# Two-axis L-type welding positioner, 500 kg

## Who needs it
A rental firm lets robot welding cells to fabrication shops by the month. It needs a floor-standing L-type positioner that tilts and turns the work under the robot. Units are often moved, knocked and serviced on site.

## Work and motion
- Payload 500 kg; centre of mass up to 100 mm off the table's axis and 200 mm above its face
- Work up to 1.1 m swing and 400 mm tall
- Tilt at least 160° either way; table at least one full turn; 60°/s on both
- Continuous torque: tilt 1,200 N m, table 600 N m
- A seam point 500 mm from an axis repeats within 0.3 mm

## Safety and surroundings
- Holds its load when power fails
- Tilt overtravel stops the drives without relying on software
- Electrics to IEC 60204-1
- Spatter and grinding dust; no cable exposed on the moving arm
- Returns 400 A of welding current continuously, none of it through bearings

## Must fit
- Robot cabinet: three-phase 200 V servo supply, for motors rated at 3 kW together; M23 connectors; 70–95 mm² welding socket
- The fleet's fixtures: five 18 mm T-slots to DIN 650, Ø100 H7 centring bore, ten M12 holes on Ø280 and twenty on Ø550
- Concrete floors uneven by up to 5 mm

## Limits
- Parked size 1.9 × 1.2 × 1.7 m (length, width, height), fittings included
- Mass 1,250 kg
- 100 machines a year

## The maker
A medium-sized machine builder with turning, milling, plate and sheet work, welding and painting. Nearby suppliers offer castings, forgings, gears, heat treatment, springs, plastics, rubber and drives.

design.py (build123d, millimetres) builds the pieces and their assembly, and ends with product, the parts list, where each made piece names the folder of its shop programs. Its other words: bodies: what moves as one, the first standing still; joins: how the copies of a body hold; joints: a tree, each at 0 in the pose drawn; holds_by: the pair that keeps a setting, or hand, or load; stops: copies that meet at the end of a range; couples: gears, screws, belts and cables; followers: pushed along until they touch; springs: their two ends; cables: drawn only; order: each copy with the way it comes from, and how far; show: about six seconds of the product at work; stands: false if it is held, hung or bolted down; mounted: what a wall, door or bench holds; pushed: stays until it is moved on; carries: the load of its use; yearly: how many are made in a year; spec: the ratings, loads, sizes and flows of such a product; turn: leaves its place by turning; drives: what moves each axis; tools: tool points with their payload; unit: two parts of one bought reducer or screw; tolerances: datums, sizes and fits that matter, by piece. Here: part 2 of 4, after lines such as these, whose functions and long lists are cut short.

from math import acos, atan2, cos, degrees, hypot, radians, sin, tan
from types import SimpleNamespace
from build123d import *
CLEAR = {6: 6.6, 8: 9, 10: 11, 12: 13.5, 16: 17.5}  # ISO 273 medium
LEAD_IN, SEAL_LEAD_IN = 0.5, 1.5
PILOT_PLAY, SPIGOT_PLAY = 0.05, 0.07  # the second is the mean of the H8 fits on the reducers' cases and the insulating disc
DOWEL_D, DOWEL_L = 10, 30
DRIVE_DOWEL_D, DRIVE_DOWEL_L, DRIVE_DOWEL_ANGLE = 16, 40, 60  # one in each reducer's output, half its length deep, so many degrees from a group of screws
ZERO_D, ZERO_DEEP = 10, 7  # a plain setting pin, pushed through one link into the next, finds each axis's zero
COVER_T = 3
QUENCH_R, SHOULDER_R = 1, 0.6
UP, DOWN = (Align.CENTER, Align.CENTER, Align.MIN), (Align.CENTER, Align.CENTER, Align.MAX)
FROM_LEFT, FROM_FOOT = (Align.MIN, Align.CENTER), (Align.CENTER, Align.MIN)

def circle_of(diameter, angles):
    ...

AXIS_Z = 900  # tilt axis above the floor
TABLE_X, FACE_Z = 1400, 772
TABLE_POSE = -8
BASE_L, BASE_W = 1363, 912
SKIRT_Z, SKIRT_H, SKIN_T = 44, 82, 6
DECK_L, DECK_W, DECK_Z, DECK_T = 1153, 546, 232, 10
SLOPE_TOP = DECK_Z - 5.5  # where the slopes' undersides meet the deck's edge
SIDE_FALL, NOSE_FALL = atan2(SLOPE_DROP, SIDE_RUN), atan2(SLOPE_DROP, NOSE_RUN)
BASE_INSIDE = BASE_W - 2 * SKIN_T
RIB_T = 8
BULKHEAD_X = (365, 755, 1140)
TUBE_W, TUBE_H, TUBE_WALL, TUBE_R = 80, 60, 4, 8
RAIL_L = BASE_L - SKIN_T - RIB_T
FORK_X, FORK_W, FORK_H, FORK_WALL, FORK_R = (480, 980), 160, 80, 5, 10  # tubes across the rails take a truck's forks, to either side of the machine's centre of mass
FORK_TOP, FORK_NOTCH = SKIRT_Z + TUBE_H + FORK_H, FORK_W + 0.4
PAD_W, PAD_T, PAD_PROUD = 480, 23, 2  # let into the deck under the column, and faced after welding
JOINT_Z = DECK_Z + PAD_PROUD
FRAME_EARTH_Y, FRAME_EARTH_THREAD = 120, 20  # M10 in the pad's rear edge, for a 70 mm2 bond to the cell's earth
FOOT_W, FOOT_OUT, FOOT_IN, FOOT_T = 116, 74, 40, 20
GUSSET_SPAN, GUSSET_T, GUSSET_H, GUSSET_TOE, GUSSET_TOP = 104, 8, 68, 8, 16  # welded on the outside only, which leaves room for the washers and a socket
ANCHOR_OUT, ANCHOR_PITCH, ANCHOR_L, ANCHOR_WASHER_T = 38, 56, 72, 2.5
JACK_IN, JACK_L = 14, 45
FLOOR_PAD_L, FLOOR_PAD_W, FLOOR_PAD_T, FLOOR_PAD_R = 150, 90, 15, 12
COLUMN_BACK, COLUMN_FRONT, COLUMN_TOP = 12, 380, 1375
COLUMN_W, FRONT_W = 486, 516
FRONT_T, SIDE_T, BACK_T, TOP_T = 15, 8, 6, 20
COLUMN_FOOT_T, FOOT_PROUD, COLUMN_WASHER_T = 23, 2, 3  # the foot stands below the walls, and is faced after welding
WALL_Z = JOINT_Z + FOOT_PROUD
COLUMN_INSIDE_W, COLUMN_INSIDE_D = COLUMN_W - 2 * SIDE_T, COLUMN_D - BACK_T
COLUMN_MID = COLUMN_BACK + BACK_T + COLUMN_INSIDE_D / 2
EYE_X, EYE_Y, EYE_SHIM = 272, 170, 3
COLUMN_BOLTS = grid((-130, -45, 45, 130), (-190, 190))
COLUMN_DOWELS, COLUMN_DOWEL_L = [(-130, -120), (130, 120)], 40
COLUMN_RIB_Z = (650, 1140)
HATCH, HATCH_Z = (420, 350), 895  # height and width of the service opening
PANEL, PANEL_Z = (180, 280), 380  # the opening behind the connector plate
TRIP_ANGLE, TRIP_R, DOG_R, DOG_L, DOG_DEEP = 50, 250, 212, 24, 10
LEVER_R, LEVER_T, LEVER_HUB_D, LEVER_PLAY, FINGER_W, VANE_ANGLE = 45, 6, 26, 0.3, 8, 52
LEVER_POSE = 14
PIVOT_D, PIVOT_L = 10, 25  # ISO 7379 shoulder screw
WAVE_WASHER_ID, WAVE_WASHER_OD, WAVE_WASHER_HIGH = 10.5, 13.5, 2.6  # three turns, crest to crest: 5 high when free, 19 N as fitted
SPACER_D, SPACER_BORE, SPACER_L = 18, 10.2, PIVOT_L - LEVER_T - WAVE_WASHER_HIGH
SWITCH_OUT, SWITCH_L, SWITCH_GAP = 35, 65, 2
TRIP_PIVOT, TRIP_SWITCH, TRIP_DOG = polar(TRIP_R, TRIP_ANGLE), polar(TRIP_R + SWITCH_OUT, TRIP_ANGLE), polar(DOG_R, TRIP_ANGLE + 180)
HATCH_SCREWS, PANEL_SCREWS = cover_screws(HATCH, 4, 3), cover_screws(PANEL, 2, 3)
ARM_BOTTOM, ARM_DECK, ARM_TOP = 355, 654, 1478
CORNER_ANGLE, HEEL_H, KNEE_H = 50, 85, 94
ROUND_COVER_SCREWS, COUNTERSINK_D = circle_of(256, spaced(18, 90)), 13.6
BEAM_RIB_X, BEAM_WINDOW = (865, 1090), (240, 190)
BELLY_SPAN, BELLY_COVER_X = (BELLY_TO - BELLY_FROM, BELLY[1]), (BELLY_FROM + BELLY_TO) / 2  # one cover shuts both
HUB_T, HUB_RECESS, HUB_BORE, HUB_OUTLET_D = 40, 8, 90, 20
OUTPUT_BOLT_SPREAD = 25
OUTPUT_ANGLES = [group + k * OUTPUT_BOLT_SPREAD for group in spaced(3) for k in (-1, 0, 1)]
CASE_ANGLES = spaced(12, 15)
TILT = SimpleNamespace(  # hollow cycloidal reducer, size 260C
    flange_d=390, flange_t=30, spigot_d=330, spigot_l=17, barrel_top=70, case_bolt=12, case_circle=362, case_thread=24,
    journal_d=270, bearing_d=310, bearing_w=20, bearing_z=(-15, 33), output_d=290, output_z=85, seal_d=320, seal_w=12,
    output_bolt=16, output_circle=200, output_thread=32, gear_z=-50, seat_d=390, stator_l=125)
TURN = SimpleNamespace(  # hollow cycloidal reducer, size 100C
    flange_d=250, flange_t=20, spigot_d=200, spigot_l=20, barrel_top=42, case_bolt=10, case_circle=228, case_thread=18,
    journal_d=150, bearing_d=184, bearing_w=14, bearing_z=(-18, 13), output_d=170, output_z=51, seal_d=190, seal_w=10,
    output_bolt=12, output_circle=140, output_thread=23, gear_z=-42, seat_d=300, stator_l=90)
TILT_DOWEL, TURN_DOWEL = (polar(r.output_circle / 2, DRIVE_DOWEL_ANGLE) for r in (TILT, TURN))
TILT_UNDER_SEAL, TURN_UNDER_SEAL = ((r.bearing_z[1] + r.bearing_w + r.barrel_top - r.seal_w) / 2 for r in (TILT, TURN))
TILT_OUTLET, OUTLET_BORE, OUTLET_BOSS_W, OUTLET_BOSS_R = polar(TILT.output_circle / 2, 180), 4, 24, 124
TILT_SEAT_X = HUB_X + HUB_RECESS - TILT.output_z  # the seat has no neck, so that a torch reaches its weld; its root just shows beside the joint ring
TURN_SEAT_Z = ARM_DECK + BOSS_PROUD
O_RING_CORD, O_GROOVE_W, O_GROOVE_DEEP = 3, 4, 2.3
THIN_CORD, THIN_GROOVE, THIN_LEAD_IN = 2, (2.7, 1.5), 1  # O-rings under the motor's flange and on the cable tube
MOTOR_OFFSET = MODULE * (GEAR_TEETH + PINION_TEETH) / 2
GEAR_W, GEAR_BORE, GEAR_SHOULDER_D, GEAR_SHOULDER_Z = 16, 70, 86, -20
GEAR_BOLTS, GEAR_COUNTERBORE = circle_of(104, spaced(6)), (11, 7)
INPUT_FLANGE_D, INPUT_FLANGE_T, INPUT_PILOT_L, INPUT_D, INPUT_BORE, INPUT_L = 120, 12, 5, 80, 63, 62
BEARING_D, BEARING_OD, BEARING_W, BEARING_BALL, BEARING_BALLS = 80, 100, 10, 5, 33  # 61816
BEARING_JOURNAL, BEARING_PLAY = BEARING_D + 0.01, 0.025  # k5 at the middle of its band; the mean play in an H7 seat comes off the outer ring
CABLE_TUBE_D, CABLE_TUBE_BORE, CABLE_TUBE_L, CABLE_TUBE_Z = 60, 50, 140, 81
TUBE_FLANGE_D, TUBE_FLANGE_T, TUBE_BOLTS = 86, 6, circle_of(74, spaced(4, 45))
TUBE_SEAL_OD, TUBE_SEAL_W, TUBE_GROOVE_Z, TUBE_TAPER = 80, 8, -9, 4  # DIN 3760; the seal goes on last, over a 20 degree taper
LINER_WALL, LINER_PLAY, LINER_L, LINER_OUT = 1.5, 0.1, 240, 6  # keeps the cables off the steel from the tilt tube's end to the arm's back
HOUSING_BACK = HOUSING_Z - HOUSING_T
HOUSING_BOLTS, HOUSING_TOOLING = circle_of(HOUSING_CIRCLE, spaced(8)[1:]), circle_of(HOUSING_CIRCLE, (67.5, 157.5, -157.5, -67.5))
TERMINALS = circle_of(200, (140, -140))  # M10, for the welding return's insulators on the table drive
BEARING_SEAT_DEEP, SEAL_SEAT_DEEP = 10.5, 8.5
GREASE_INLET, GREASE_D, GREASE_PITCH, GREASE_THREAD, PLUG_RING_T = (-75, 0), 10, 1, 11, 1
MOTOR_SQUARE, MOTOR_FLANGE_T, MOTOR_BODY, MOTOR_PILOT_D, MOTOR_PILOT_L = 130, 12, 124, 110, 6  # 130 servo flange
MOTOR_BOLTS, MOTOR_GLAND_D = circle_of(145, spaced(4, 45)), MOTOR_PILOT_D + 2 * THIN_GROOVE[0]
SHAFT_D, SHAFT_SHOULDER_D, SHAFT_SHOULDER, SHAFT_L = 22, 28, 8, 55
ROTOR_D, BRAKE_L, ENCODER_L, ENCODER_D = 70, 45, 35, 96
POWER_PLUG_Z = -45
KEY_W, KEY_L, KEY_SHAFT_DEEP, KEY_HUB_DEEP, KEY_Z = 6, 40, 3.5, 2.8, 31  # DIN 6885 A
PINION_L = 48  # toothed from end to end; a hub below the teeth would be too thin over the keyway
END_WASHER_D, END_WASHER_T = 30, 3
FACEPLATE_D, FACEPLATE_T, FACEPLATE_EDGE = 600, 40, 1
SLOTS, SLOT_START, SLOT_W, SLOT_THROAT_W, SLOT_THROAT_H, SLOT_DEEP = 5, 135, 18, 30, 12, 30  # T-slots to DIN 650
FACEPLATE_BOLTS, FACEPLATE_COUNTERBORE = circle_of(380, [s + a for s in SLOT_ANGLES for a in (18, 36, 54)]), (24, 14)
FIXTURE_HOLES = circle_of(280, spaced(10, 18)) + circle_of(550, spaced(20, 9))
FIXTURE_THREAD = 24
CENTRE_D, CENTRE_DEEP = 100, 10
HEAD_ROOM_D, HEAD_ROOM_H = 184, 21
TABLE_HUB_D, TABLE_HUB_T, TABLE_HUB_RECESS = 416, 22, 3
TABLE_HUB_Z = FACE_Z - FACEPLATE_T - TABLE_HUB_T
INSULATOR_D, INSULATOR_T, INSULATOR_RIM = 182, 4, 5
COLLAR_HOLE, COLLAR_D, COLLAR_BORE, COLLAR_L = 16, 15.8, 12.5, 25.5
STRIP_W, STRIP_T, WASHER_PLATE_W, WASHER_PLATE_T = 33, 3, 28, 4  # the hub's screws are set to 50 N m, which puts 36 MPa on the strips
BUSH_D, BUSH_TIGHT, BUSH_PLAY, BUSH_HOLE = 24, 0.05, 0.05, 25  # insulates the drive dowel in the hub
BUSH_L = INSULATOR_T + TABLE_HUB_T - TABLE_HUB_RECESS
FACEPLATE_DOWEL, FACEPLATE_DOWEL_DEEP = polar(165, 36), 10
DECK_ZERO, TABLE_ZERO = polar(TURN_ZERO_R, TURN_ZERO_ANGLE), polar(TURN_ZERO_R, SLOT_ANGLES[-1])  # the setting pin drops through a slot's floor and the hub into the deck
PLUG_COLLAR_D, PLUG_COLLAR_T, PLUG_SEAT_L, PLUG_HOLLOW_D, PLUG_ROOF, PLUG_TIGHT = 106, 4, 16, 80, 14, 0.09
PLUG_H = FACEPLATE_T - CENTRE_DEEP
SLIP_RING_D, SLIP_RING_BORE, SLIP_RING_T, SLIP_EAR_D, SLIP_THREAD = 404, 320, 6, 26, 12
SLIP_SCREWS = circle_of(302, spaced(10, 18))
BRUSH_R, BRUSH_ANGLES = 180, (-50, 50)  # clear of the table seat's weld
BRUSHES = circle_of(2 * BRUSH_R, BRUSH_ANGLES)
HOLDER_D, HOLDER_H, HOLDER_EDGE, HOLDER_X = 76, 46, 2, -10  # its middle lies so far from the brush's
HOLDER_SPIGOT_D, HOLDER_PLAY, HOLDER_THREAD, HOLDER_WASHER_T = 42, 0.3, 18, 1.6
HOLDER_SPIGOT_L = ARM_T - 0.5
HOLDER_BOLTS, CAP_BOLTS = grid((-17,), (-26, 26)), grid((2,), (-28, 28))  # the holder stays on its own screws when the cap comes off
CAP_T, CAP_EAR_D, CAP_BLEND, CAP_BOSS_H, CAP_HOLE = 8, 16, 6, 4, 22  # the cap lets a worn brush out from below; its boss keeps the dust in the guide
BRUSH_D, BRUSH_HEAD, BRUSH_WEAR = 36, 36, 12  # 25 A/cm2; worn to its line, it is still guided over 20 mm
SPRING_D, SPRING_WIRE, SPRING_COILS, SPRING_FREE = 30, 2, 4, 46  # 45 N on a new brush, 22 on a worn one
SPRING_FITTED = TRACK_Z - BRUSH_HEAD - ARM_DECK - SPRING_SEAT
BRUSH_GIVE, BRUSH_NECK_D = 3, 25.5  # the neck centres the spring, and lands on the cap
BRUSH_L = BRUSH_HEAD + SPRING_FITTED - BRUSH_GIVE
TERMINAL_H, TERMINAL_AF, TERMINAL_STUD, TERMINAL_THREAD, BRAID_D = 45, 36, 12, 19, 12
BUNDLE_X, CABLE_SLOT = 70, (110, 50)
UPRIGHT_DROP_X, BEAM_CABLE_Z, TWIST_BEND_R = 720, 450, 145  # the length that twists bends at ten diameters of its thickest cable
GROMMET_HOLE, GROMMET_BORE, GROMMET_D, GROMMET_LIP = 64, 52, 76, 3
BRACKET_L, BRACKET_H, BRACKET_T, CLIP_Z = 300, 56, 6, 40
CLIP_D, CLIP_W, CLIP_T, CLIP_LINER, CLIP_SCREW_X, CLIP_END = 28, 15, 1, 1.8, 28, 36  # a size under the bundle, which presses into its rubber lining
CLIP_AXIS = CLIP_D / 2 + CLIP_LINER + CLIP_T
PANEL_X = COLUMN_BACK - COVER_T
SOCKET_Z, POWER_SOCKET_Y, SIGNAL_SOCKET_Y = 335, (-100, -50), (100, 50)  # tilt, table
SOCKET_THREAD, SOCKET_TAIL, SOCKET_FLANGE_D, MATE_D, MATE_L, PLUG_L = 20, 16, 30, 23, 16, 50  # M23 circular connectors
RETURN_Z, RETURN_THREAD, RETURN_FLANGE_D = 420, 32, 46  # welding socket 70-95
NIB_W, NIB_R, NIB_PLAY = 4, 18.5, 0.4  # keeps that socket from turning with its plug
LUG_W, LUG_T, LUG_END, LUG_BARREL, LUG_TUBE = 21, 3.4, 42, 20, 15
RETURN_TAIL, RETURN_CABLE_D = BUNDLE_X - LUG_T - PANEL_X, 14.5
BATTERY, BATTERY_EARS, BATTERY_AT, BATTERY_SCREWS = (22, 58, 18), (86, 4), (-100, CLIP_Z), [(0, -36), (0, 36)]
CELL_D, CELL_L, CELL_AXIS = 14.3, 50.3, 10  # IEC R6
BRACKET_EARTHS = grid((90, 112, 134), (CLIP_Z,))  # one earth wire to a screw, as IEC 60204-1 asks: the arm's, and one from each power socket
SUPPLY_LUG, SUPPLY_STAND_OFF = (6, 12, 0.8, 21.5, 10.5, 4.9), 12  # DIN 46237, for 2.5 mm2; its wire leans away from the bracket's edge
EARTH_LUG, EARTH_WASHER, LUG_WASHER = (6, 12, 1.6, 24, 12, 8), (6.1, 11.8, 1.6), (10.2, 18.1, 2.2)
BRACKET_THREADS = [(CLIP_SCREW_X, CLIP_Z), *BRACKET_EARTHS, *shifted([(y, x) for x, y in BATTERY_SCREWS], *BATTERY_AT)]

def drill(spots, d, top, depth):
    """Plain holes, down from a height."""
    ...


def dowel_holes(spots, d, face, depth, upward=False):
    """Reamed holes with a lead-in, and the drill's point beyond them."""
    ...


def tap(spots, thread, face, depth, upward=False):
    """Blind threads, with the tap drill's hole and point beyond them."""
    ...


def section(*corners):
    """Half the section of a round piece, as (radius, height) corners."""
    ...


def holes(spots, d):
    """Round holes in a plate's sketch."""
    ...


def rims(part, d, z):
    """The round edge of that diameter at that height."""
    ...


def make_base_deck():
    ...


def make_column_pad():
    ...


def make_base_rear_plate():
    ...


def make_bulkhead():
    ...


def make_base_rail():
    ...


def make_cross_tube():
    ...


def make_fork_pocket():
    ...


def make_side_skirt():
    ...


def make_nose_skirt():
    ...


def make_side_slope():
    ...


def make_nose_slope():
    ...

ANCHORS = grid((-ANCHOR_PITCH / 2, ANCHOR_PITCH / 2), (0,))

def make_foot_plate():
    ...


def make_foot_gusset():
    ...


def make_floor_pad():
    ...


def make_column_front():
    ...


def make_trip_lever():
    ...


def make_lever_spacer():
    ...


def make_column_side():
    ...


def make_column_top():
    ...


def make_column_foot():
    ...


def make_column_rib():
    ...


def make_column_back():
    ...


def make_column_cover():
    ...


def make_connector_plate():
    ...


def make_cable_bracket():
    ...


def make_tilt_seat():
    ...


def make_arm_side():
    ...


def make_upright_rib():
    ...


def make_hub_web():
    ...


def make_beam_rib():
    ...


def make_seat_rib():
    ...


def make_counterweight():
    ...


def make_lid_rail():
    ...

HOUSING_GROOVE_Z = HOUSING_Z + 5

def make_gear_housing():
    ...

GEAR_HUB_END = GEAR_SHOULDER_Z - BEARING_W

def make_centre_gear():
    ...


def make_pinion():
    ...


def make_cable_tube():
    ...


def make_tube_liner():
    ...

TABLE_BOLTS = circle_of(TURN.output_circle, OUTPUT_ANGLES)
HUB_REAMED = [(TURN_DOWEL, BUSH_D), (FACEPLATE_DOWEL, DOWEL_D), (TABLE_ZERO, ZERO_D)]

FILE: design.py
def make_faceplate():
    with BuildPart() as plate:
        Cylinder(FACEPLATE_D / 2, FACEPLATE_T, align=DOWN)
        drill([(0, 0)], CENTRE_D, 0, FACEPLATE_T)
        drill([(0, 0)], HEAD_ROOM_D, HEAD_ROOM_H - FACEPLATE_T, HEAD_ROOM_H)
        chamfer(rims(plate, FACEPLATE_D, 0) + rims(plate, FACEPLATE_D, -FACEPLATE_T) + rims(plate, CENTRE_D, 0), FACEPLATE_EDGE)
        for width, top, height in ((SLOT_W, 0, SLOT_DEEP), (SLOT_THROAT_W, SLOT_THROAT_H - SLOT_DEEP, SLOT_THROAT_H)):
            with BuildSketch(Plane.XY.offset(top)):
                with PolarLocations(FACEPLATE_D / 2, SLOTS):
                    SlotCenterToCenter(FACEPLATE_D - 2 * SLOT_START - SLOT_W, width)
            extrude(amount=-height, mode=Mode.SUBTRACT)
        drill(FACEPLATE_BOLTS, CLEAR[12], 0, FACEPLATE_T)
        drill(FACEPLATE_BOLTS, FACEPLATE_COUNTERBORE[0], 0, FACEPLATE_COUNTERBORE[1])
        tap(FIXTURE_HOLES, 12, 0, FIXTURE_THREAD)
        dowel_holes([FACEPLATE_DOWEL], DOWEL_D, -FACEPLATE_T, FACEPLATE_DOWEL_DEEP, upward=True)
        dowel_holes([TABLE_ZERO], ZERO_D, -FACEPLATE_T, FACEPLATE_T - SLOT_DEEP, upward=True)
    return plate.part


def make_table_hub():
    with BuildPart() as hub:
        Cylinder(TABLE_HUB_D / 2, TABLE_HUB_T, align=UP)
        drill([(0, 0)], INSULATOR_D, TABLE_HUB_RECESS, TABLE_HUB_RECESS)
        drill([(0, 0)], CENTRE_D, TABLE_HUB_T, TABLE_HUB_T)
        chamfer(rims(hub, INSULATOR_D, 0) + rims(hub, CENTRE_D, TABLE_HUB_T), LEAD_IN)
        drill(TABLE_BOLTS, COLLAR_HOLE, TABLE_HUB_T, TABLE_HUB_T)
        drill(FACEPLATE_BOLTS, 12, TABLE_HUB_T, TABLE_HUB_T)
        for spot, d in HUB_REAMED:
            dowel_holes([spot], d, TABLE_HUB_T, TABLE_HUB_T)
        tap(SLIP_SCREWS, 6, 0, SLIP_THREAD, upward=True)
    return hub.part


def make_slip_ring():
    with BuildPart() as ring:
        with BuildSketch():
            Circle(SLIP_RING_D / 2)
            Circle(SLIP_RING_BORE / 2, mode=Mode.SUBTRACT)
            with Locations(*SLIP_SCREWS):
                Circle(SLIP_EAR_D / 2)
        extrude(amount=SLIP_RING_T)
        with Locations(*[(x, y, SLIP_RING_T) for x, y in SLIP_SCREWS]):
            CounterSinkHole(CLEAR[6] / 2, COUNTERSINK_D / 2, counter_sink_angle=90)
    return ring.part


def make_dowel_bush():
    with BuildPart() as bush:
        Cylinder((BUSH_D + BUSH_TIGHT) / 2, BUSH_L, align=UP)
        drill([(0, 0)], DRIVE_DOWEL_D + BUSH_PLAY, BUSH_L, BUSH_L)
        chamfer(bush.faces().sort_by(Axis.Z)[0].edges(), LEAD_IN)
    return bush.part


def make_centring_plug():
    seat_d, pilot_d = CENTRE_D + PLUG_TIGHT, CENTRE_D - PILOT_PLAY
    with BuildPart() as plug:
        Cylinder(seat_d / 2, PLUG_SEAT_L, align=DOWN)
        Cylinder(PLUG_COLLAR_D / 2, PLUG_COLLAR_T, align=UP)
        Cylinder(pilot_d / 2, PLUG_H, align=UP)
        chamfer(rims(plug, seat_d, -PLUG_SEAT_L) + rims(plug, pilot_d, PLUG_H), FACEPLATE_EDGE)
        drill([(0, 0)], PLUG_HOLLOW_D, PLUG_H - PLUG_ROOF, PLUG_H + PLUG_SEAT_L)
    return plug.part


def make_insulating_disc():
    outer = INSULATOR_D - SPIGOT_PLAY
    with BuildPart() as disc:
        with Locations((0, 0, INSULATOR_T)):
            Cylinder(outer / 2, INSULATOR_T + INSULATOR_RIM, align=DOWN)
        drill([(0, 0)], TURN.output_d, 0, INSULATOR_RIM)
        drill([(0, 0)], HUB_BORE, INSULATOR_T, INSULATOR_T)
        chamfer(rims(disc, outer, INSULATOR_T) + rims(disc, TURN.output_d, -INSULATOR_RIM), LEAD_IN)
        drill(TABLE_BOLTS, COLLAR_HOLE, INSULATOR_T, INSULATOR_T)
        drill([TURN_DOWEL], BUSH_HOLE, INSULATOR_T, INSULATOR_T)
    return disc.part


def make_insulating_collar():
    with BuildPart() as collar:
        Cylinder(COLLAR_D / 2, COLLAR_L, align=UP)
        chamfer(rims(collar, COLLAR_D, 0), LEAD_IN)
        drill([(0, 0)], COLLAR_BORE, COLLAR_L, COLLAR_L)
    return collar.part


def bolt_group_plate(width, thickness, hole):
    """A curved plate under one group of three table bolts."""
    with BuildPart() as plate:
        with BuildSketch():
            with BuildLine(mode=Mode.PRIVATE):
                arc = CenterArc((0, 0), TURN.output_circle / 2, -OUTPUT_BOLT_SPREAD, 2 * OUTPUT_BOLT_SPREAD)
            SlotArc(arc, width)
            holes(TABLE_BOLTS[:3], hole)
        extrude(amount=thickness)
    return plate.part


def make_insulating_strip():
    return bolt_group_plate(STRIP_W, STRIP_T, COLLAR_HOLE)


def make_washer_plate():
    return bolt_group_plate(WASHER_PLATE_W, WASHER_PLATE_T, CLEAR[12])


def make_brush_holder():
    with BuildPart() as holder:
        with Locations((HOLDER_X, 0)):
            Cylinder(HOLDER_D / 2, HOLDER_H, align=UP)
        chamfer(rims(holder, HOLDER_D, HOLDER_H), HOLDER_EDGE)
        Cylinder(HOLDER_SPIGOT_D / 2, HOLDER_SPIGOT_L, align=DOWN)
        drill([(0, 0)], BRUSH_D + HOLDER_PLAY, HOLDER_H, HOLDER_H + HOLDER_SPIGOT_L)
        chamfer(holder.faces().sort_by(Axis.Z)[0].edges(), LEAD_IN)
        tap(HOLDER_BOLTS + CAP_BOLTS, 6, 0, HOLDER_THREAD, upward=True)
    return holder.part


def make_brush_cap():
    with BuildPart() as cap:
        with BuildSketch():
            Circle(HOLDER_SPIGOT_D / 2)
            SlotCenterPoint((CAP_BOLTS[0][0], 0), CAP_BOLTS[1], CAP_EAR_D)
            fillet([v for v in vertices() if abs(hypot(v.X, v.Y) - HOLDER_SPIGOT_D / 2) < 0.01 and abs(v.Y) > 1], CAP_BLEND)
            holes(CAP_BOLTS, CLEAR[6])
        extrude(amount=CAP_T)
        Cylinder(BRUSH_D / 2, CAP_T + CAP_BOSS_H, align=UP)
        chamfer(rims(cap, BRUSH_D, CAP_T + CAP_BOSS_H), LEAD_IN)
        drill([(0, 0)], CAP_HOLE, CAP_T + CAP_BOSS_H, CAP_T + CAP_BOSS_H)
    return cap.part


def make_brush_spring():
    return sleeve(SPRING_D - 2 * SPRING_WIRE, SPRING_D, SPRING_FITTED)


# ---------------------------------------------------------------- bought: reducers, motors, bearings, seals
def sleeve(bore, outer, length):
    with BuildPart() as ring:
        Cylinder(outer / 2, length, align=UP)
        drill([(0, 0)], bore, length, length)
    return ring.part


def groove(d, z, width, deep):
    """An O-ring's groove, to either side of that diameter."""
    return section((d / 2 - deep, z - width / 2), (d / 2 + deep, z - width / 2), (d / 2 + deep, z + width / 2), (d / 2 - deep, z + width / 2))


def grease_port(depth):
    """A plug's thread down from z = 0, and the drilling behind it."""
    drill([(0, 0)], GREASE_D, 0, GREASE_THREAD)
    drill([(0, 0)], OUTLET_BORE, 0, depth)


TURN_OUTLET_AT = Location((0, -OUTLET_BOSS_R, TURN_UNDER_SEAL), (90, 0, 0))


def reducer_case(r):
    with BuildPart() as case:
        Cylinder(r.flange_d / 2, r.flange_t, align=UP)
        Cylinder(r.spigot_d / 2, r.barrel_top, align=UP)
        Cylinder((r.spigot_d - SPIGOT_PLAY) / 2, r.spigot_l, align=DOWN)
        chamfer(rims(case, r.spigot_d - SPIGOT_PLAY, -r.spigot_l), LEAD_IN)
        if r is TURN:
            Box(OUTLET_BOSS_W, OUTLET_BOSS_R, r.barrel_top, align=(Align.CENTER, Align.MAX, Align.MIN))
            with Locations(TURN_OUTLET_AT):
                grease_port(OUTLET_BOSS_R)
        revolve(groove(r.spigot_d, -r.spigot_l / 2, O_GROOVE_W, O_GROOVE_DEEP), Axis.Z, mode=Mode.SUBTRACT)
        drill([(0, 0)], r.journal_d + 1, r.barrel_top, r.barrel_top + r.spigot_l)
        drill([(0, 0)], r.bearing_d, r.bearing_z[0] + r.bearing_w, r.barrel_top)
        drill([(0, 0)], r.bearing_d, r.barrel_top, r.barrel_top - r.bearing_z[1])
        drill([(0, 0)], r.seal_d, r.barrel_top, r.seal_w)
        drill(circle_of(r.case_circle, CASE_ANGLES), CLEAR[r.case_bolt], r.flange_t, r.flange_t)
    return case.part


def reducer_output(r):
    tube_z, flange_z = r.gear_z + CABLE_TUBE_Z, r.bearing_z[1] + r.bearing_w
    with BuildPart() as carrier:
        with Locations((0, 0, r.output_z)):
            Cylinder((r.output_d - PILOT_PLAY) / 2, r.output_z - flange_z, align=DOWN)
            Cylinder((r.journal_d - PILOT_PLAY) / 2, r.output_z + r.spigot_l, align=DOWN)
        with Locations((0, 0, r.bearing_z[0])):
            Cylinder(r.output_d / 2, r.spigot_l + r.bearing_z[0], align=DOWN)  # hold flange
        chamfer(rims(carrier, r.output_d - PILOT_PLAY, r.output_z), LEAD_IN)
        drill([(0, 0)], TUBE_FLANGE_D + 2, r.output_z, r.output_z - tube_z)
        drill([(0, 0)], CABLE_TUBE_D + PILOT_PLAY, tube_z, CABLE_TUBE_Z)
        chamfer(rims(carrier, CABLE_TUBE_D + PILOT_PLAY, tube_z), THIN_LEAD_IN)
        drill([(0, 0)], INPUT_D + 0.1, r.gear_z + INPUT_L + 0.1, INPUT_L)
        drill(TUBE_BOLTS, 6, tube_z, 16)
        drill(circle_of(r.output_circle, OUTPUT_ANGLES), r.output_bolt, r.output_z, r.output_thread)
        dowel_holes([TILT_DOWEL if r is TILT else TURN_DOWEL], DRIVE_DOWEL_D, r.output_z, DRIVE_DOWEL_L / 2)
        if r is TILT:
            with Locations((*TILT_OUTLET, r.output_z)):
                grease_port(r.output_z - TILT_UNDER_SEAL + OUTLET_BORE)
            with Locations(Location((*TILT_OUTLET, TILT_UNDER_SEAL), (0, -90, 0))):
                Cylinder(OUTLET_BORE / 2, r.output_d / 2, align=UP, mode=Mode.SUBTRACT)
    return carrier.part


def make_reducer_input():
    with BuildPart() as shaft:
        Cylinder(INPUT_FLANGE_D / 2, INPUT_FLANGE_T, align=UP)
        Cylinder(INPUT_D / 2, INPUT_L, align=UP)
        Cylinder((GEAR_BORE - PILOT_PLAY / 2) / 2, INPUT_PILOT_L, align=DOWN)
        drill([(0, 0)], INPUT_BORE, INPUT_L, INPUT_L + INPUT_PILOT_L)
        drill(GEAR_BOLTS, 6, INPUT_FLANGE_T, INPUT_FLANGE_T)
    return shaft.part


def lip_seal(shaft, outer, width):
    """DIN 3760 A: air side on z = 0, lip toward +z."""
    r, h = shaft / 2, (outer - shaft) / 2
    case = [(0.22, 0), (1, 0), (1, 1), (0.75, 1), (0.75, 0.28), (0.3, 0.28), (0.3, 0.95), (0.2, 0.95), (0, 0.72), (0.2, 0.28)]
    with BuildPart() as seal:
        revolve(section(*[(r + a * h, b * width) for a, b in case]), Axis.Z)
    return seal.part


def o_ring(bore, cord):
    with BuildPart() as ring:
        Torus((bore + cord) / 2, cord / 2)
    return ring.part


def bearing_ring(bore, outer):
    with BuildPart() as ring:
        with BuildSketch(Plane.XZ):
            with Locations(((bore + outer) / 4, BEARING_W / 2)):
                RectangleRounded((outer - bore) / 2, BEARING_W, SHOULDER_R + 0.1)
            with Locations(((BEARING_D + BEARING_OD) / 4, BEARING_W / 2)):
                Circle(0.51 * BEARING_BALL, mode=Mode.SUBTRACT)
        revolve(axis=Axis.Z)
    return ring.part


def make_bearing_balls():
    pitch_r = (BEARING_D + BEARING_OD) / 4
    with BuildPart() as balls:
        with Locations((0, 0, BEARING_W / 2)):
            Cylinder(pitch_r + 0.8, BEARING_BALL / 2)  # cage
            Cylinder(pitch_r - 0.8, BEARING_BALL / 2, mode=Mode.SUBTRACT)
            with PolarLocations(pitch_r, BEARING_BALLS):
                Sphere(BEARING_BALL / 2)
    return balls.part


def motor_body(top, length):
    with BuildSketch(Plane.XY.offset(top), mode=Mode.PRIVATE) as octagon:
        RegularPolygon(MOTOR_BODY / 2, 8, major_radius=False, rotation=22.5)
    extrude(octagon.sketch, amount=-length)


def motor_socket(z):
    """An M23 socket on the motor's +x side."""
    with Locations(Location((MOTOR_BODY / 2 + 2, 0, z), (0, 90, 0))):
        Box(28, 28, 20, align=DOWN)
        Cylinder(MATE_D / 2, MATE_L, align=UP)


def motor_stator(r):
    with BuildPart() as stator:
        with BuildSketch():
            RectangleRounded(MOTOR_SQUARE, MOTOR_SQUARE, 10)
            holes(MOTOR_BOLTS, CLEAR[8])
        extrude(amount=-MOTOR_FLANGE_T)
        motor_body(0, r.stator_l)
        Cylinder((MOTOR_PILOT_D - PILOT_PLAY) / 2, MOTOR_PILOT_L, align=UP)
        motor_socket(POWER_PLUG_Z)
        drill([(0, 0)], SHAFT_SHOULDER_D + 0.1, MOTOR_PILOT_L, r.stator_l + MOTOR_PILOT_L)
        drill([(0, 0)], ROTOR_D + 1, -24.9, r.stator_l - 39.8)
    return stator.part


def motor_rotor(r):
    with BuildPart() as rotor:
        Cylinder((SHAFT_D - 0.01) / 2, SHAFT_L, align=UP)
        chamfer(rims(rotor, SHAFT_D - 0.01, SHAFT_L), LEAD_IN)
        with Locations((0, 0, SHAFT_SHOULDER)):
            Cylinder(SHAFT_SHOULDER_D / 2, SHAFT_SHOULDER + r.stator_l + BRAKE_L + 10, align=DOWN)
        with Locations((0, 0, -25)):
            Cylinder(ROTOR_D / 2, r.stator_l - 40, align=DOWN)
        with BuildSketch(Plane.YZ.offset(SHAFT_D / 2 - KEY_SHAFT_DEEP)):
            with Locations((0, KEY_Z)):
                SlotOverall(KEY_L, KEY_W, rotation=90)
        extrude(amount=KEY_W, mode=Mode.SUBTRACT)
        drill([(0, 0)], 6, SHAFT_L, 19)
    return rotor.part


def make_motor_brake():
    with BuildPart() as brake:
        motor_body(0, BRAKE_L)
        drill([(0, 0)], SHAFT_SHOULDER_D + 0.5, 0, BRAKE_L)
    return brake.part


def make_motor_encoder():
    with BuildPart() as encoder:
        Cylinder(ENCODER_D / 2, ENCODER_L, align=DOWN)
        fillet(rims(encoder, ENCODER_D, -ENCODER_L), 3)
        motor_socket(-ENCODER_L / 2)
        drill([(0, 0)], SHAFT_SHOULDER_D + 0.5, 0, 11)
    return encoder.part


def make_key():
    with BuildPart() as key:
        with BuildSketch():
            SlotOverall(KEY_L, KEY_W)
        extrude(amount=KEY_W)
        chamfer(key.faces().sort_by(Axis.Z)[0].edges() + key.faces().sort_by(Axis.Z)[-1].edges(), 0.3)
    return key.part


# ---------------------------------------------------------------- bought: fasteners and fittings
CAP_HEAD = {6: (10, 5), 8: (13, 6), 10: (16, 8), 12: (18, 10), 16: (24, 14)}  # head and key of ISO 4762


def hexagon(across, z, height, mode=Mode.ADD):
    with BuildSketch(Plane.XY.offset(z), mode=Mode.PRIVATE) as outline:
        RegularPolygon(across / 2, 6, major_radius=False, rotation=30)
    extrude(outline.sketch, amount=height, mode=mode)


def cap_screw(d, length):
    head, key = CAP_HEAD[d]
    with BuildPart() as screw:
        Cylinder(head / 2, d, align=UP)
        Cylinder(d / 2, length, align=DOWN)
        chamfer(rims(screw, head, d) + rims(screw, d, -length), 0.6)
        hexagon(key, d, -0.55 * d, Mode.SUBTRACT)
    return screw.part


def button_screw(length):
    with BuildPart() as screw:
        with BuildSketch(Plane.XZ):
            with BuildLine():
                Polyline((2.4, 3.3), (0, 3.3), (0, -length), (2.4, -length), (3, 0.6 - length), (3, 0), (5.25, 0), (5.25, 0.5))
                RadiusArc((5.25, 0.5), (2.4, 3.3), -6)
            make_face()
        revolve(axis=Axis.Z)
        hexagon(4, 3.3, -2, Mode.SUBTRACT)
    return screw.part


def countersunk_screw(length):
    with BuildPart() as screw:
        revolve(section((0, 0), (0, -length), (2.4, -length), (3, 0.6 - length), (3, -3.72), (6.72, 0)), Axis.Z)
        hexagon(4, 0, -2.6, Mode.SUBTRACT)
    return screw.part


def make_jack_screw():
    with BuildPart() as screw:
        Cylinder(8, JACK_L, align=DOWN)
        chamfer(rims(screw, 16, -JACK_L), 0.6)
        hexagon(8, 0, -17.55, Mode.SUBTRACT)
    return screw.part


def nut(d, across, height):
    with BuildPart() as body:
        hexagon(across, 0, height)
        drill([(0, 0)], d, height, height)
    return body.part


def pin(d, length):
    with BuildPart() as body:
        Cylinder(d / 2, length, align=UP)
        chamfer(body.edges().filter_by(GeomType.CIRCLE), 1)
    return body.part


def make_lifting_eye():  # DIN 580 M20
    with BuildPart() as eye:
        revolve(section((0, -30), (8.5, -30), (10, -28.5), (10, 0), (20, 0), (20, 6), (5, 14), (0, 14)), Axis.Z)
        with Locations(Location((0, 0, 35), (90, 0, 0))):
            Torus(28, 8)
    return eye.part


def make_grease_nipple():  # DIN 71412 A
    with BuildPart() as nipple:
        revolve(section((0, -5.5), (5, -5.5), (5, 0), (3, 3), (2.5, 4.4), (2.5, 5.8), (3.25, 6.8), (3.25, 7.9), (1.6, 10.5), (0, 10.5)), Axis.Z)
        hexagon(11, 0, 3)
    return nipple.part


def make_vent_plug():  # DIN 908
    with BuildPart() as plug:
        Cylinder(GREASE_D / 2, 8, align=DOWN)
        Cylinder(7, 3, align=UP)
        hexagon(5, 3, -5, Mode.SUBTRACT)
    return plug.part


def make_pivot_screw():  # ISO 7379
    with BuildPart() as screw:
        revolve(section((0, -13), (3.25, -13), (4, -12.25), (4, -2.8), (3.1, -2.8), (3.1, 0), (PIVOT_D / 2, 0), (PIVOT_D / 2, PIVOT_L),
                        (8, PIVOT_L), (8, PIVOT_L + 6.4), (7.4, PIVOT_L + 7), (0, PIVOT_L + 7)), Axis.Z)
        hexagon(5, PIVOT_L + 7, -4.2, Mode.SUBTRACT)
    return screw.part


def make_wave_washer():
    return sleeve(WAVE_WASHER_ID, WAVE_WASHER_OD, WAVE_WASHER_HIGH)


def make_plug_ring():  # DIN 7603
    with BuildPart() as ring:
        with BuildSketch():
            Circle(7)
            holes([(0, 0)], GREASE_D + 0.2)
        extrude(amount=PLUG_RING_T)
        chamfer(ring.edges(), 0.1)
    return ring.part


def make_grommet():
    with BuildPart() as grommet:
        bore, hole, rim, top = GROMMET_BORE / 2, GROMMET_HOLE / 2, GROMMET_D / 2, RIB_T + GROMMET_LIP
        revolve(section((bore, -GROMMET_LIP), (rim, -GROMMET_LIP), (rim, 0), (hole, 0), (hole, RIB_T), (rim, RIB_T), (rim, top), (bore, top)), Axis.Z)
        fillet(rims(grommet, GROMMET_BORE, -GROMMET_LIP) + rims(grommet, GROMMET_BORE, top), GROMMET_LIP)
    return grommet.part


def make_cable_clip():
    with BuildPart() as clip:
        with BuildSketch(Plane.XZ):
            with Locations((0, CLIP_AXIS)):
                Circle(CLIP_AXIS)
            Rectangle(CLIP_END, 2 * CLIP_T, align=Align.MIN)
            holes([(0, CLIP_AXIS)], CLIP_D)
        extrude(amount=CLIP_W / 2, both=True)
        drill([(CLIP_SCREW_X, 0)], 6.4, 2 * CLIP_T, 2 * CLIP_T)
    return clip.part


# ---------------------------------------------------------------- bought: electrics
def make_panel_socket():
    with BuildPart() as socket:
        Cylinder(SOCKET_THREAD / 2, SOCKET_TAIL, align=DOWN)
        Cylinder(SOCKET_FLANGE_D / 2, 3, align=UP)
        Cylinder(MATE_D / 2, 3 + MATE_L, align=UP)
        drill([(0, 0)], MATE_D - 4, 3 + MATE_L, 10)
        with Locations((0, 0, 3)):
            with PolarLocations(5.5, 6):
                Cylinder(1, MATE_L - 3, align=UP)
    return socket.part


def make_cable_plug():
    with BuildPart() as plug:
        revolve(section((MATE_D / 2, 0), (13.5, 0), (13.5, 20), (12, 20), (12, PLUG_L - 8), (9, PLUG_L), (0, PLUG_L), (0, MATE_L), (MATE_D / 2, MATE_L)), Axis.Z)
    return plug.part


def make_return_socket():
    with BuildPart() as socket:
        Cylinder(RETURN_FLANGE_D / 2, 14, align=UP)
        Cylinder(RETURN_THREAD / 2, 24, align=DOWN)
        Cylinder(10, RETURN_TAIL, align=DOWN)
        Box(NIB_R, NIB_W, COVER_T - NIB_PLAY, align=(Align.MIN, Align.CENTER, Align.MAX))
        drill([(0, 0)], 13, 14, 30)
        drill([(0, 0)], 10, 22 - RETURN_TAIL, 22)
    return socket.part


def make_return_brush():
    with BuildPart() as brush:
        Cylinder(BRUSH_D / 2, BRUSH_HEAD, align=DOWN)
        Cylinder(BRUSH_NECK_D / 2, BRUSH_L, align=DOWN)
        chamfer(rims(brush, BRUSH_D, 0), LEAD_IN)
        revolve(groove(BRUSH_D, -BRUSH_WEAR, 0.6, 0.3), Axis.Z, mode=Mode.SUBTRACT)  # wear line
    return brush.part


def make_terminal_insulator():
    with BuildPart() as insulator:
        hexagon(TERMINAL_AF, 0, TERMINAL_H / 2)
        Cylinder(TERMINAL_AF / 2 - 3, TERMINAL_H, align=UP)
        Cylinder(5, TERMINAL_STUD, align=DOWN)
        drill([(0, 0)], 10, TERMINAL_H, TERMINAL_THREAD)
    return insulator.part


def cable_lug(stud, width, thick, end, barrel, tube):
    """The palm lies on z = 0, the wire leaves along +x."""
    with BuildPart() as lug:
        with BuildSketch():
            Circle(width / 2)
            Rectangle(end - barrel + 1, 0.8 * tube, align=FROM_LEFT)
            holes([(0, 0)], 1.05 * stud)
        extrude(amount=thick)
        with BuildSketch(Plane.YZ.offset(end)):
            with Locations((0, tube / 2)):
                Circle(tube / 2 - 0.05)
        extrude(amount=-barrel)
    return lug.part


def make_battery_holder():
    with BuildPart() as holder:
        Box(*BATTERY, align=UP)
        Box(BATTERY[0], *BATTERY_EARS, align=UP)
        with Locations((0, 0, CELL_AXIS)):
            Cylinder(CELL_D / 2, CELL_L, rotation=(90, 0, 0), mode=Mode.SUBTRACT)
            Box(CELL_D, CELL_L, BATTERY[2], align=UP, mode=Mode.SUBTRACT)
        drill(BATTERY_SCREWS, CLEAR[6], BATTERY_EARS[1], BATTERY_EARS[1])
    return holder.part


def make_cell():
    with BuildPart() as cell:
        Cylinder(CELL_D / 2, CELL_L - 1.2, align=UP)
        chamfer(cell.edges().filter_by(GeomType.CIRCLE), 0.4)
        Cylinder(2.55, CELL_L, align=UP)
    return cell.part


def make_overtravel_switch():
    with BuildPart() as switch:
        Cylinder(6, SWITCH_L - 10, align=DOWN)
        Cylinder(5, SWITCH_L, align=DOWN)
    return switch.part


# ---------------------------------------------------------------- places
X, Y, Z = Vector(1, 0, 0), Vector(0, 1, 0), Vector(0, 0, 1)
OVER = Rot(180, 0, 0)


def facing(origin, way, x_dir):
    return Location(Plane(origin=origin, x_dir=x_dir, z_dir=way))


def across(x, z, y=0):
    """A plate that stands across the machine."""
    return facing((x, y, z), X, Y)


def lengthwise(x, y, z):
    """A plate that stands along the machine, its thickness toward -y."""
    return facing((x, y, z), -Y, X)


def each(place, spots, z=0, turn=Location()):
    return [place * Pos(x, y, z) * turn for x, y in spots]


FEET = [Location((x, side * (BASE_W / 2 + ANCHOR_OUT), 0), (0, 0, 90 + 90 * side)) for side in (-1, 1) for x in (GUSSET_SPAN / 2, BASE_L - GUSSET_SPAN / 2)]
FAR_SLOPE, NEAR_SLOPE, NOSE = Vector(0, sin(SIDE_FALL), cos(SIDE_FALL)), Vector(0, -sin(SIDE_FALL), cos(SIDE_FALL)), Vector(sin(NOSE_FALL), 0, cos(NOSE_FALL))
CORNER = Vector(sin(radians(CORNER_ANGLE)), 0, cos(radians(CORNER_ANGLE)))
COLUMN_FLOOR = Pos(COLUMN_MID, 0, JOINT_Z)
FRAME_EARTH_AT = facing((0, FRAME_EARTH_Y, JOINT_Z - PAD_T / 2), -X, Z)
HATCH_AT, PANEL_AT = (facing((PANEL_X, 0, z), X, Z) for z in (HATCH_Z, PANEL_Z))
BELLY_AT = Pos(BELLY_COVER_X, 0, ARM_BOTTOM - COVER_T)
# One bracket faces the column's hatch, the other the beam's hand hole.
CLIPS_AT = [facing((BUNDLE_X + CLIP_AXIS, 0, COLUMN_RIB_Z[0] + RIB_T), -X, -Y), facing((BEAM_RIB_X[0] + RIB_T, 0, BEAM_CABLE_Z + CLIP_AXIS), -Z, Y)]

BATTERY_PLACE = CLIPS_AT[0] * Location(BATTERY_AT, 90)
TILT_AT = facing((TILT_SEAT_X, 0, AXIS_Z), X, Z)  # the motor lies above the axis
OUTPUT_AT = TILT_AT * Rot(0, 0, 180)  # and so does the grease outlet
TURN_AT = facing((TABLE_X, 0, TURN_SEAT_Z), Z, -X)  # the motor lies toward the upright
TABLE_AT = Location((TABLE_X, 0, TURN_SEAT_Z), (0, 0, TABLE_POSE))
TABLE_HUB_AT = TABLE_AT * Pos(0, 0, TABLE_HUB_Z - TURN_SEAT_Z)
FACE_AT = TABLE_AT * Pos(0, 0, FACE_Z - TURN_SEAT_Z)
GEARS_AT = [TILT_AT * Pos(0, 0, TILT.gear_z), TURN_AT * Pos(0, 0, TURN.gear_z)]
TUBES_AT = [TILT_AT * Pos(0, 0, TILT.gear_z + CABLE_TUBE_Z), TABLE_AT * Pos(0, 0, TURN.gear_z + CABLE_TUBE_Z)]
SHAFTS_AT = [at * Pos(MOTOR_OFFSET, 0, HOUSING_BACK) for at in GEARS_AT]
MOTORS_AT = [SHAFTS_AT[0] * Rot(0, 0, 90), SHAFTS_AT[1]]
BRAKES_AT = [at * Pos(0, 0, -r.stator_l) for at, r in zip(MOTORS_AT, (TILT, TURN))]
ENCODERS_AT = [at * Pos(0, 0, -BRAKE_L) for at in BRAKES_AT]
POWER_PLUGS = [at * Location((MOTOR_BODY / 2 + 2, 0, POWER_PLUG_Z), (0, 90, 0)) for at in MOTORS_AT]
SIGNAL_PLUGS = [at * Location((MOTOR_BODY / 2 + 2, 0, -ENCODER_L / 2), (0, 90, 0)) for at in ENCODERS_AT]
OUTLETS_AT = [OUTPUT_AT * Pos(*TILT_OUTLET, TILT.output_z), TURN_AT * TURN_OUTLET_AT]
HOLDERS_AT = [Location((TABLE_X + x, y, ARM_DECK), (0, 0, a)) for (x, y), a in zip(BRUSHES, BRUSH_ANGLES)]
TERMINALS_AT = each(GEARS_AT[1], TERMINALS, HOUSING_BACK, OVER)
LUG_SEATS = [(at * Pos(0, 0, TERMINAL_H + LUG_T)).position for at in TERMINALS_AT]  # two lugs lie back to back on each terminal
TERMINAL_LUGS, BRAID_LUGS = ([facing(seat, way, out) for seat, out in zip(LUG_SEATS, (-Y, Y))] for way in (-Z, Z))
SOCKET_LUGS = [facing((BUNDLE_X, 0, RETURN_Z), way, -Z) for way in (X, -X)]
EARTHS_AT = [*each(CLIPS_AT[0], BRACKET_EARTHS[::-1], 0, Rot(0, 0, -90)), CLIPS_AT[1] * Location(BRACKET_THREADS[-1], 90)]  # both power sockets, and both ends of the arm's bond
SUPPLY_EARTHS_AT, BOND_EARTHS_AT = EARTHS_AT[:2], EARTHS_AT[2:]
EARTH_PALMS = [at * Pos(0, 0, lug[2]) for lug, places in ((SUPPLY_LUG, SUPPLY_EARTHS_AT), (EARTH_LUG, BOND_EARTHS_AT)) for at in places]
TRIP_AT = across(COLUMN_FRONT, AXIS_Z) * Location(TRIP_PIVOT, TRIP_ANGLE)
SWITCH_AT = TRIP_AT * Pos(SWITCH_OUT, 0, SPACER_L - SWITCH_GAP)

if __name__ == "__main__":
    side_slope, side_skirt, rail, bulkhead, fork_pocket = make_side_slope(), make_side_skirt(), make_base_rail(), make_bulkhead(), make_fork_pocket()
    foot_plate, gusset, floor_pad = make_foot_plate(), make_foot_gusset(), make_floor_pad()
    anchor, anchor_nut, jack_screw, jack_nut = pin(12, ANCHOR_L), nut(12, 18, 10.8), make_jack_screw(), nut(16, 24, 8)
    anchor_washer, column_washer, plug_ring = sleeve(13, 24, ANCHOR_WASHER_T), sleeve(17, 30, COLUMN_WASHER_T), make_plug_ring()
    column_side, column_rib, bracket, clip, eye = make_column_side(), make_column_rib(), make_cable_bracket(), make_cable_clip(), make_lifting_eye()
    arm_side, upright_rib, hub_web, beam_rib, seat_rib = make_arm_side(), make_upright_rib(), make_hub_web(), make_beam_rib(), make_seat_rib()
    lid_rail, weight, eye_washer, earth_lug = make_lid_rail(), make_counterweight(), sleeve(21, 37, EYE_SHIM), cable_lug(*EARTH_LUG)
    housing, gear, pinion, tube, key = make_gear_housing(), make_centre_gear(), make_pinion(), make_cable_tube(), make_key()
    reducer_input, brake, encoder = make_reducer_input(), make_motor_brake(), make_motor_encoder()
    tilt_bearing, turn_bearing = (sleeve(r.journal_d, r.bearing_d, r.bearing_w) for r in (TILT, TURN))
    ball_circle = (BEARING_D + BEARING_OD) / 2
    outer_ring, inner_ring, balls = bearing_ring(ball_circle + 3, BEARING_OD - BEARING_PLAY), bearing_ring(BEARING_D, ball_circle - 3), make_bearing_balls()
    tube_seal, end_washer, nipple, vent = lip_seal(CABLE_TUBE_D, TUBE_SEAL_OD, TUBE_SEAL_W), sleeve(6.4, END_WASHER_D, END_WASHER_T), make_grease_nipple(), make_vent_plug()
    housing_o_ring, motor_o_ring, tube_o_ring = o_ring(259, O_RING_CORD), o_ring(MOTOR_PILOT_D, THIN_CORD), o_ring(57, THIN_CORD)
    collar, strip, washer_plate = make_insulating_collar(), make_insulating_strip(), make_washer_plate()
    holder, cap, brush, spring, terminal = make_brush_holder(), make_brush_cap(), make_return_brush(), make_brush_spring(), make_terminal_insulator()
    holder_washer, earth_washer, lug_washer, supply_lug = sleeve(6.4, 12, HOLDER_WASHER_T), sleeve(*EARTH_WASHER), sleeve(*LUG_WASHER), cable_lug(*SUPPLY_LUG)
    socket, socket_nut, plug, lug = make_panel_socket(), nut(SOCKET_THREAD, 30, 10), make_cable_plug(), cable_lug(10, LUG_W, LUG_T, LUG_END, LUG_BARREL, LUG_TUBE)
    dowel, drive_dowel, column_dowel = pin(DOWEL_D, DOWEL_L), pin(DRIVE_DOWEL_D, DRIVE_DOWEL_L), pin(DOWEL_D, COLUMN_DOWEL_L)
    button, countersunk, ring_screw, m6x30, m6x35 = button_screw(10), countersunk_screw(20), countersunk_screw(16), cap_screw(6, 30), cap_screw(6, 35)
    m6x20, m8x25, m8x55, m10x25, m10x35 = cap_screw(6, 20), cap_screw(8, 25), cap_screw(8, 55), cap_screw(10, 25), cap_screw(10, 35)
    m12x45, m12x50, m16x50, m16x60, m16x100 = cap_screw(12, 45), cap_screw(12, 50), cap_screw(16, 50), cap_screw(16, 60), cap_screw(16, 100)

    assembly = Compound(children=[
        Pos(0, 0, DECK_Z - DECK_T) * make_base_deck(),  # Base deck-1
        COLUMN_FLOOR * Pos(0, 0, -PAD_T) * make_column_pad(),  # Column pad-1
        across(0, SKIRT_Z) * make_base_rear_plate(),  # Base rear plate-1
        *[across(x, SKIRT_Z) * bulkhead for x in BULKHEAD_X],  # Bulkhead
        *[Pos(RIB_T + RAIL_L / 2, side * (BASE_INSIDE - TUBE_W) / 2, SKIRT_Z + TUBE_H / 2) * rail for side in (-1, 1)],  # Base rail
        Location((BASE_L - SKIN_T - TUBE_W / 2, 0, SKIRT_Z + TUBE_H / 2), (0, 0, 90)) * make_cross_tube(),  # Cross tube-1
        *[Location((x, 0, FORK_TOP - FORK_H / 2), (0, 0, 90)) * fork_pocket for x in FORK_X],  # Fork pocket
        *[lengthwise(0, y, SKIRT_Z) * side_skirt for y in (-BASE_INSIDE / 2, BASE_W / 2)],  # Side skirt
        across(BASE_L - SKIN_T, SKIRT_Z) * make_nose_skirt(),  # Nose skirt-1
        facing(Vector(0, -DECK_W / 2, SLOPE_TOP) + NEAR_SLOPE * SKIN_T, -NEAR_SLOPE, X) * side_slope,  # Side slope-1
        facing((0, DECK_W / 2, SLOPE_TOP), FAR_SLOPE, X) * side_slope,  # Side slope-2
        facing((DECK_L, 0, SLOPE_TOP), NOSE, -Y) * make_nose_slope(),  # Nose slope-1
        *[at * Pos(0, 0, SKIRT_Z - FOOT_T) * foot_plate for at in FEET],  # Foot plate
        *[at * facing((x, ANCHOR_OUT, SKIRT_Z), -X, -Y) * gusset for at in FEET for x in (GUSSET_T - GUSSET_SPAN / 2, GUSSET_SPAN / 2)],  # Foot gusset
        *[at * floor_pad for at in FEET],  # Floor pad
        *[place * OVER * Pos(0, 0, -ANCHOR_L) * anchor for at in FEET for place in each(at, ANCHORS)],  # Anchor stud
        *[place * anchor_washer for at in FEET for place in each(at, ANCHORS, SKIRT_Z)],  # Anchor washer
        *[place * anchor_nut for at in FEET for place in each(at, ANCHORS, SKIRT_Z + ANCHOR_WASHER_T)],  # Anchor nut
        *[at * Pos(0, JACK_IN, FLOOR_PAD_T + JACK_L) * jack_screw for at in FEET],  # Jack screw
        *[at * Pos(0, JACK_IN, SKIRT_Z) * jack_nut for at in FEET],  # Jack lock nut
        FRAME_EARTH_AT * lug_washer,  # Frame earth washer-1
        FRAME_EARTH_AT * Pos(0, 0, LUG_WASHER[2]) * cap_screw(10, 16),  # Frame earth screw-1

        across(COLUMN_FRONT - FRONT_T, AXIS_Z) * make_column_front(),  # Column front-1
        *[lengthwise(COLUMN_BACK, y, WALL_Z) * column_side for y in (-COLUMN_INSIDE_W / 2, COLUMN_W / 2)],  # Column side
        Pos(EYE_X, 0, COLUMN_TOP - TOP_T) * make_column_top(),  # Column top-1
        COLUMN_FLOOR * make_column_foot(),  # Column foot-1
        *[Pos(COLUMN_MID, 0, z) * column_rib for z in COLUMN_RIB_Z],  # Column rib
        facing((COLUMN_BACK, 0, WALL_Z), X, Z) * make_column_back(),  # Column back-1
        TILT_AT * make_tilt_seat(),  # Tilt seat-1
        *[place * column_washer for place in each(COLUMN_FLOOR, COLUMN_BOLTS, COLUMN_FOOT_T)],  # Column washer
        *[place * m16x50 for place in each(COLUMN_FLOOR, COLUMN_BOLTS, COLUMN_FOOT_T + COLUMN_WASHER_T)],  # Column screw
        *[place * column_dowel for place in each(COLUMN_FLOOR, COLUMN_DOWELS, COLUMN_FOOT_T - COLUMN_DOWEL_L)],  # Column dowel
        *[Pos(EYE_X, y, COLUMN_TOP) * eye_washer for y in (-EYE_Y, EYE_Y)],  # Eye washer
        *[Pos(EYE_X, y, COLUMN_TOP + EYE_SHIM) * eye for y in (-EYE_Y, EYE_Y)],  # Lifting eye
        HATCH_AT * make_column_cover(),  # Column cover-1
        *[place * button for place in each(HATCH_AT, HATCH_SCREWS, 0, OVER)],  # Column cover screw
        PANEL_AT * make_connector_plate(),  # Connector plate-1
        *[place * button for place in each(PANEL_AT, PANEL_SCREWS, 0, OVER)],  # Connector plate screw
        *[facing((PANEL_X, y, SOCKET_Z), -X, Z) * socket for y in POWER_SOCKET_Y],  # Power socket
        *[facing((PANEL_X, y, SOCKET_Z), -X, Z) * socket for y in SIGNAL_SOCKET_Y],  # Signal socket
        *[across(COLUMN_BACK, SOCKET_Z, y) * socket_nut for y in POWER_SOCKET_Y + SIGNAL_SOCKET_Y],  # Socket nut
        facing((PANEL_X, 0, RETURN_Z), -X, Z) * make_return_socket(),  # Return socket-1
        across(COLUMN_BACK, RETURN_Z) * nut(RETURN_THREAD, 41, 8),  # Return socket nut-1
        *[at * lug for at in SOCKET_LUGS + TERMINAL_LUGS + BRAID_LUGS],  # Return lug
        *[at * Pos(0, 0, LUG_T) * lug_washer for at in SOCKET_LUGS[:1] + TERMINAL_LUGS],  # Lug washer
        *[at * Pos(0, 0, LUG_T + LUG_WASHER[2]) * m10x25 for at in SOCKET_LUGS[:1] + TERMINAL_LUGS],  # Lug screw
        BATTERY_PLACE * make_battery_holder(),  # Battery holder-1
        BATTERY_PLACE * facing((0, -CELL_L / 2, CELL_AXIS), Y, X) * make_cell(),  # Encoder cell-1
        *[place * button for place in each(BATTERY_PLACE, BATTERY_SCREWS, BATTERY_EARS[1])],  # Battery screw
        *[at * supply_lug for at in SUPPLY_EARTHS_AT],  # Supply earth lug
        *[at * earth_lug for at in BOND_EARTHS_AT],  # Earth lug
        *[at * earth_washer for at in EARTH_PALMS],  # Earth washer
        *[at * Pos(0, 0, EARTH_WASHER[2]) * button for at in EARTH_PALMS],  # Earth screw
        SWITCH_AT * make_overtravel_switch(),  # Overtravel switch-1
        TRIP_AT * Pos(SWITCH_OUT, 0) * nut(12, 18, 6),  # Switch nut-1
        TRIP_AT * make_lever_spacer(),  # Lever spacer-1
        TRIP_AT * Location((0, 0, SPACER_L), (0, 0, LEVER_POSE)) * make_trip_lever(),  # Trip lever-1
        TRIP_AT * Pos(0, 0, SPACER_L + LEVER_T) * make_wave_washer(),  # Lever wave washer-1
        TRIP_AT * make_pivot_screw(),  # Lever pivot screw-1
        *[at * Pos(0, 0, -BRACKET_T) * bracket for at in CLIPS_AT],  # Cable bracket
        *[at * Pos(0, CLIP_Z) * clip for at in CLIPS_AT],  # Cable clip
        *[at * Pos(CLIP_SCREW_X, CLIP_Z, 2 * CLIP_T) * button for at in CLIPS_AT],  # Clip screw

        TILT_AT * reducer_case(TILT),  # Tilt reducer case-1
        OUTPUT_AT * reducer_output(TILT),  # Tilt reducer output-1
        GEARS_AT[0] * reducer_input,  # Tilt reducer input-1
        *[TILT_AT * Pos(0, 0, z) * tilt_bearing for z in TILT.bearing_z],  # Tilt main bearing
        TILT_AT * Pos(0, 0, TILT.barrel_top) * OVER * lip_seal(TILT.output_d, TILT.seal_d, TILT.seal_w),  # Tilt output seal-1
        TILT_AT * Pos(0, 0, -TILT.spigot_l / 2) * o_ring(325, O_RING_CORD),  # Tilt case O-ring-1
        *[place * m12x50 for place in each(TILT_AT, circle_of(TILT.case_circle, CASE_ANGLES), TILT.flange_t)],  # Tilt case screw
        MOTORS_AT[0] * motor_stator(TILT),  # Tilt motor stator-1
        SHAFTS_AT[0] * motor_rotor(TILT),  # Tilt motor rotor-1
        BRAKES_AT[0] * brake,  # Tilt motor brake-1
        ENCODERS_AT[0] * encoder,  # Tilt motor encoder-1
        TURN_AT * reducer_case(TURN),  # Table reducer case-1
        TABLE_AT * reducer_output(TURN),  # Table reducer output-1
        GEARS_AT[1] * reducer_input,  # Table reducer input-1
        *[TURN_AT * Pos(0, 0, z) * turn_bearing for z in TURN.bearing_z],  # Table main bearing
        TURN_AT * Pos(0, 0, TURN.barrel_top) * OVER * lip_seal(TURN.output_d, TURN.seal_d, TURN.seal_w),  # Table output seal-1
        TURN_AT * Pos(0, 0, -TURN.spigot_l / 2) * o_ring(195, O_RING_CORD),  # Table case O-ring-1
        *[place * m10x35 for place in each(TURN_AT, circle_of(TURN.case_circle, CASE_ANGLES), TURN.flange_t)],  # Table case screw
        MOTORS_AT[1] * motor_stator(TURN),  # Table motor stator-1
        SHAFTS_AT[1] * motor_rotor(TURN),  # Table motor rotor-1
        BRAKES_AT[1] * brake,  # Table motor brake-1
        ENCODERS_AT[1] * encoder,  # Table motor encoder-1
        *[at * tube for at in TUBES_AT],  # Cable tube
        TUBES_AT[0] * Pos(0, 0, -CABLE_TUBE_L - LINER_OUT) * make_tube_liner(),  # Tube liner-1
        *[at * Pos(0, 0, TUBE_GROOVE_Z) * tube_o_ring for at in TUBES_AT],  # Tube O-ring
        *[place * m6x20 for at in TUBES_AT for place in each(at, TUBE_BOLTS, TUBE_FLANGE_T)],  # Tube screw
        *[at * gear for at in GEARS_AT],  # Centre gear
        *[place * m6x20 for at in GEARS_AT for place in each(at, GEAR_BOLTS, GEAR_COUNTERBORE[1] - GEAR_W, OVER)],  # Gear screw
        *[at * Pos(0, 0, GEAR_HUB_END) * outer_ring for at in GEARS_AT],  # Gear bearing outer ring
        *[at * Pos(0, 0, GEAR_HUB_END) * inner_ring for at in GEARS_AT],  # Gear bearing inner ring
        *[at * Pos(0, 0, GEAR_HUB_END) * balls for at in GEARS_AT],  # Gear bearing balls
        *[at * housing for at in GEARS_AT],  # Gear housing
        *[at * Pos(0, 0, HOUSING_GROOVE_Z) * housing_o_ring for at in GEARS_AT],  # Housing O-ring
        *[place * m8x55 for at in GEARS_AT for place in each(at, HOUSING_BOLTS, HOUSING_BACK, OVER)],  # Housing screw
        *[at * Pos(0, 0, HOUSING_BACK + SEAL_SEAT_DEEP - TUBE_SEAL_W) * tube_seal for at in GEARS_AT],  # Tube seal
        *[at * Pos(*GREASE_INLET, HOUSING_BACK) * OVER * nipple for at in GEARS_AT],  # Grease nipple
        *[at * plug_ring for at in OUTLETS_AT],  # Plug ring
        *[at * Pos(0, 0, PLUG_RING_T) * vent for at in OUTLETS_AT],  # Vent plug
        *[at * Pos(0, 0, THIN_GROOVE[1] / 2) * motor_o_ring for at in MOTORS_AT],  # Motor O-ring
        *[place * m8x25 for at in MOTORS_AT for place in each(at, MOTOR_BOLTS, -MOTOR_FLANGE_T, OVER)],  # Motor screw
        *[at * facing((SHAFT_D / 2 - KEY_SHAFT_DEEP, 0, KEY_Z), X, Z) * key for at in SHAFTS_AT],  # Pinion key
        *[at * Pos(0, 0, SHAFT_SHOULDER) * pinion for at in SHAFTS_AT],  # Pinion
        *[at * Pos(0, 0, SHAFT_SHOULDER + PINION_L) * end_washer for at in SHAFTS_AT],  # Shaft end washer
        *[at * Pos(0, 0, SHAFT_SHOULDER + PINION_L + END_WASHER_T) * m6x20 for at in SHAFTS_AT],  # Draw bolt with thread lock
        *[at * plug for at in POWER_PLUGS],  # Power plug
        *[at * plug for at in SIGNAL_PLUGS],  # Signal plug
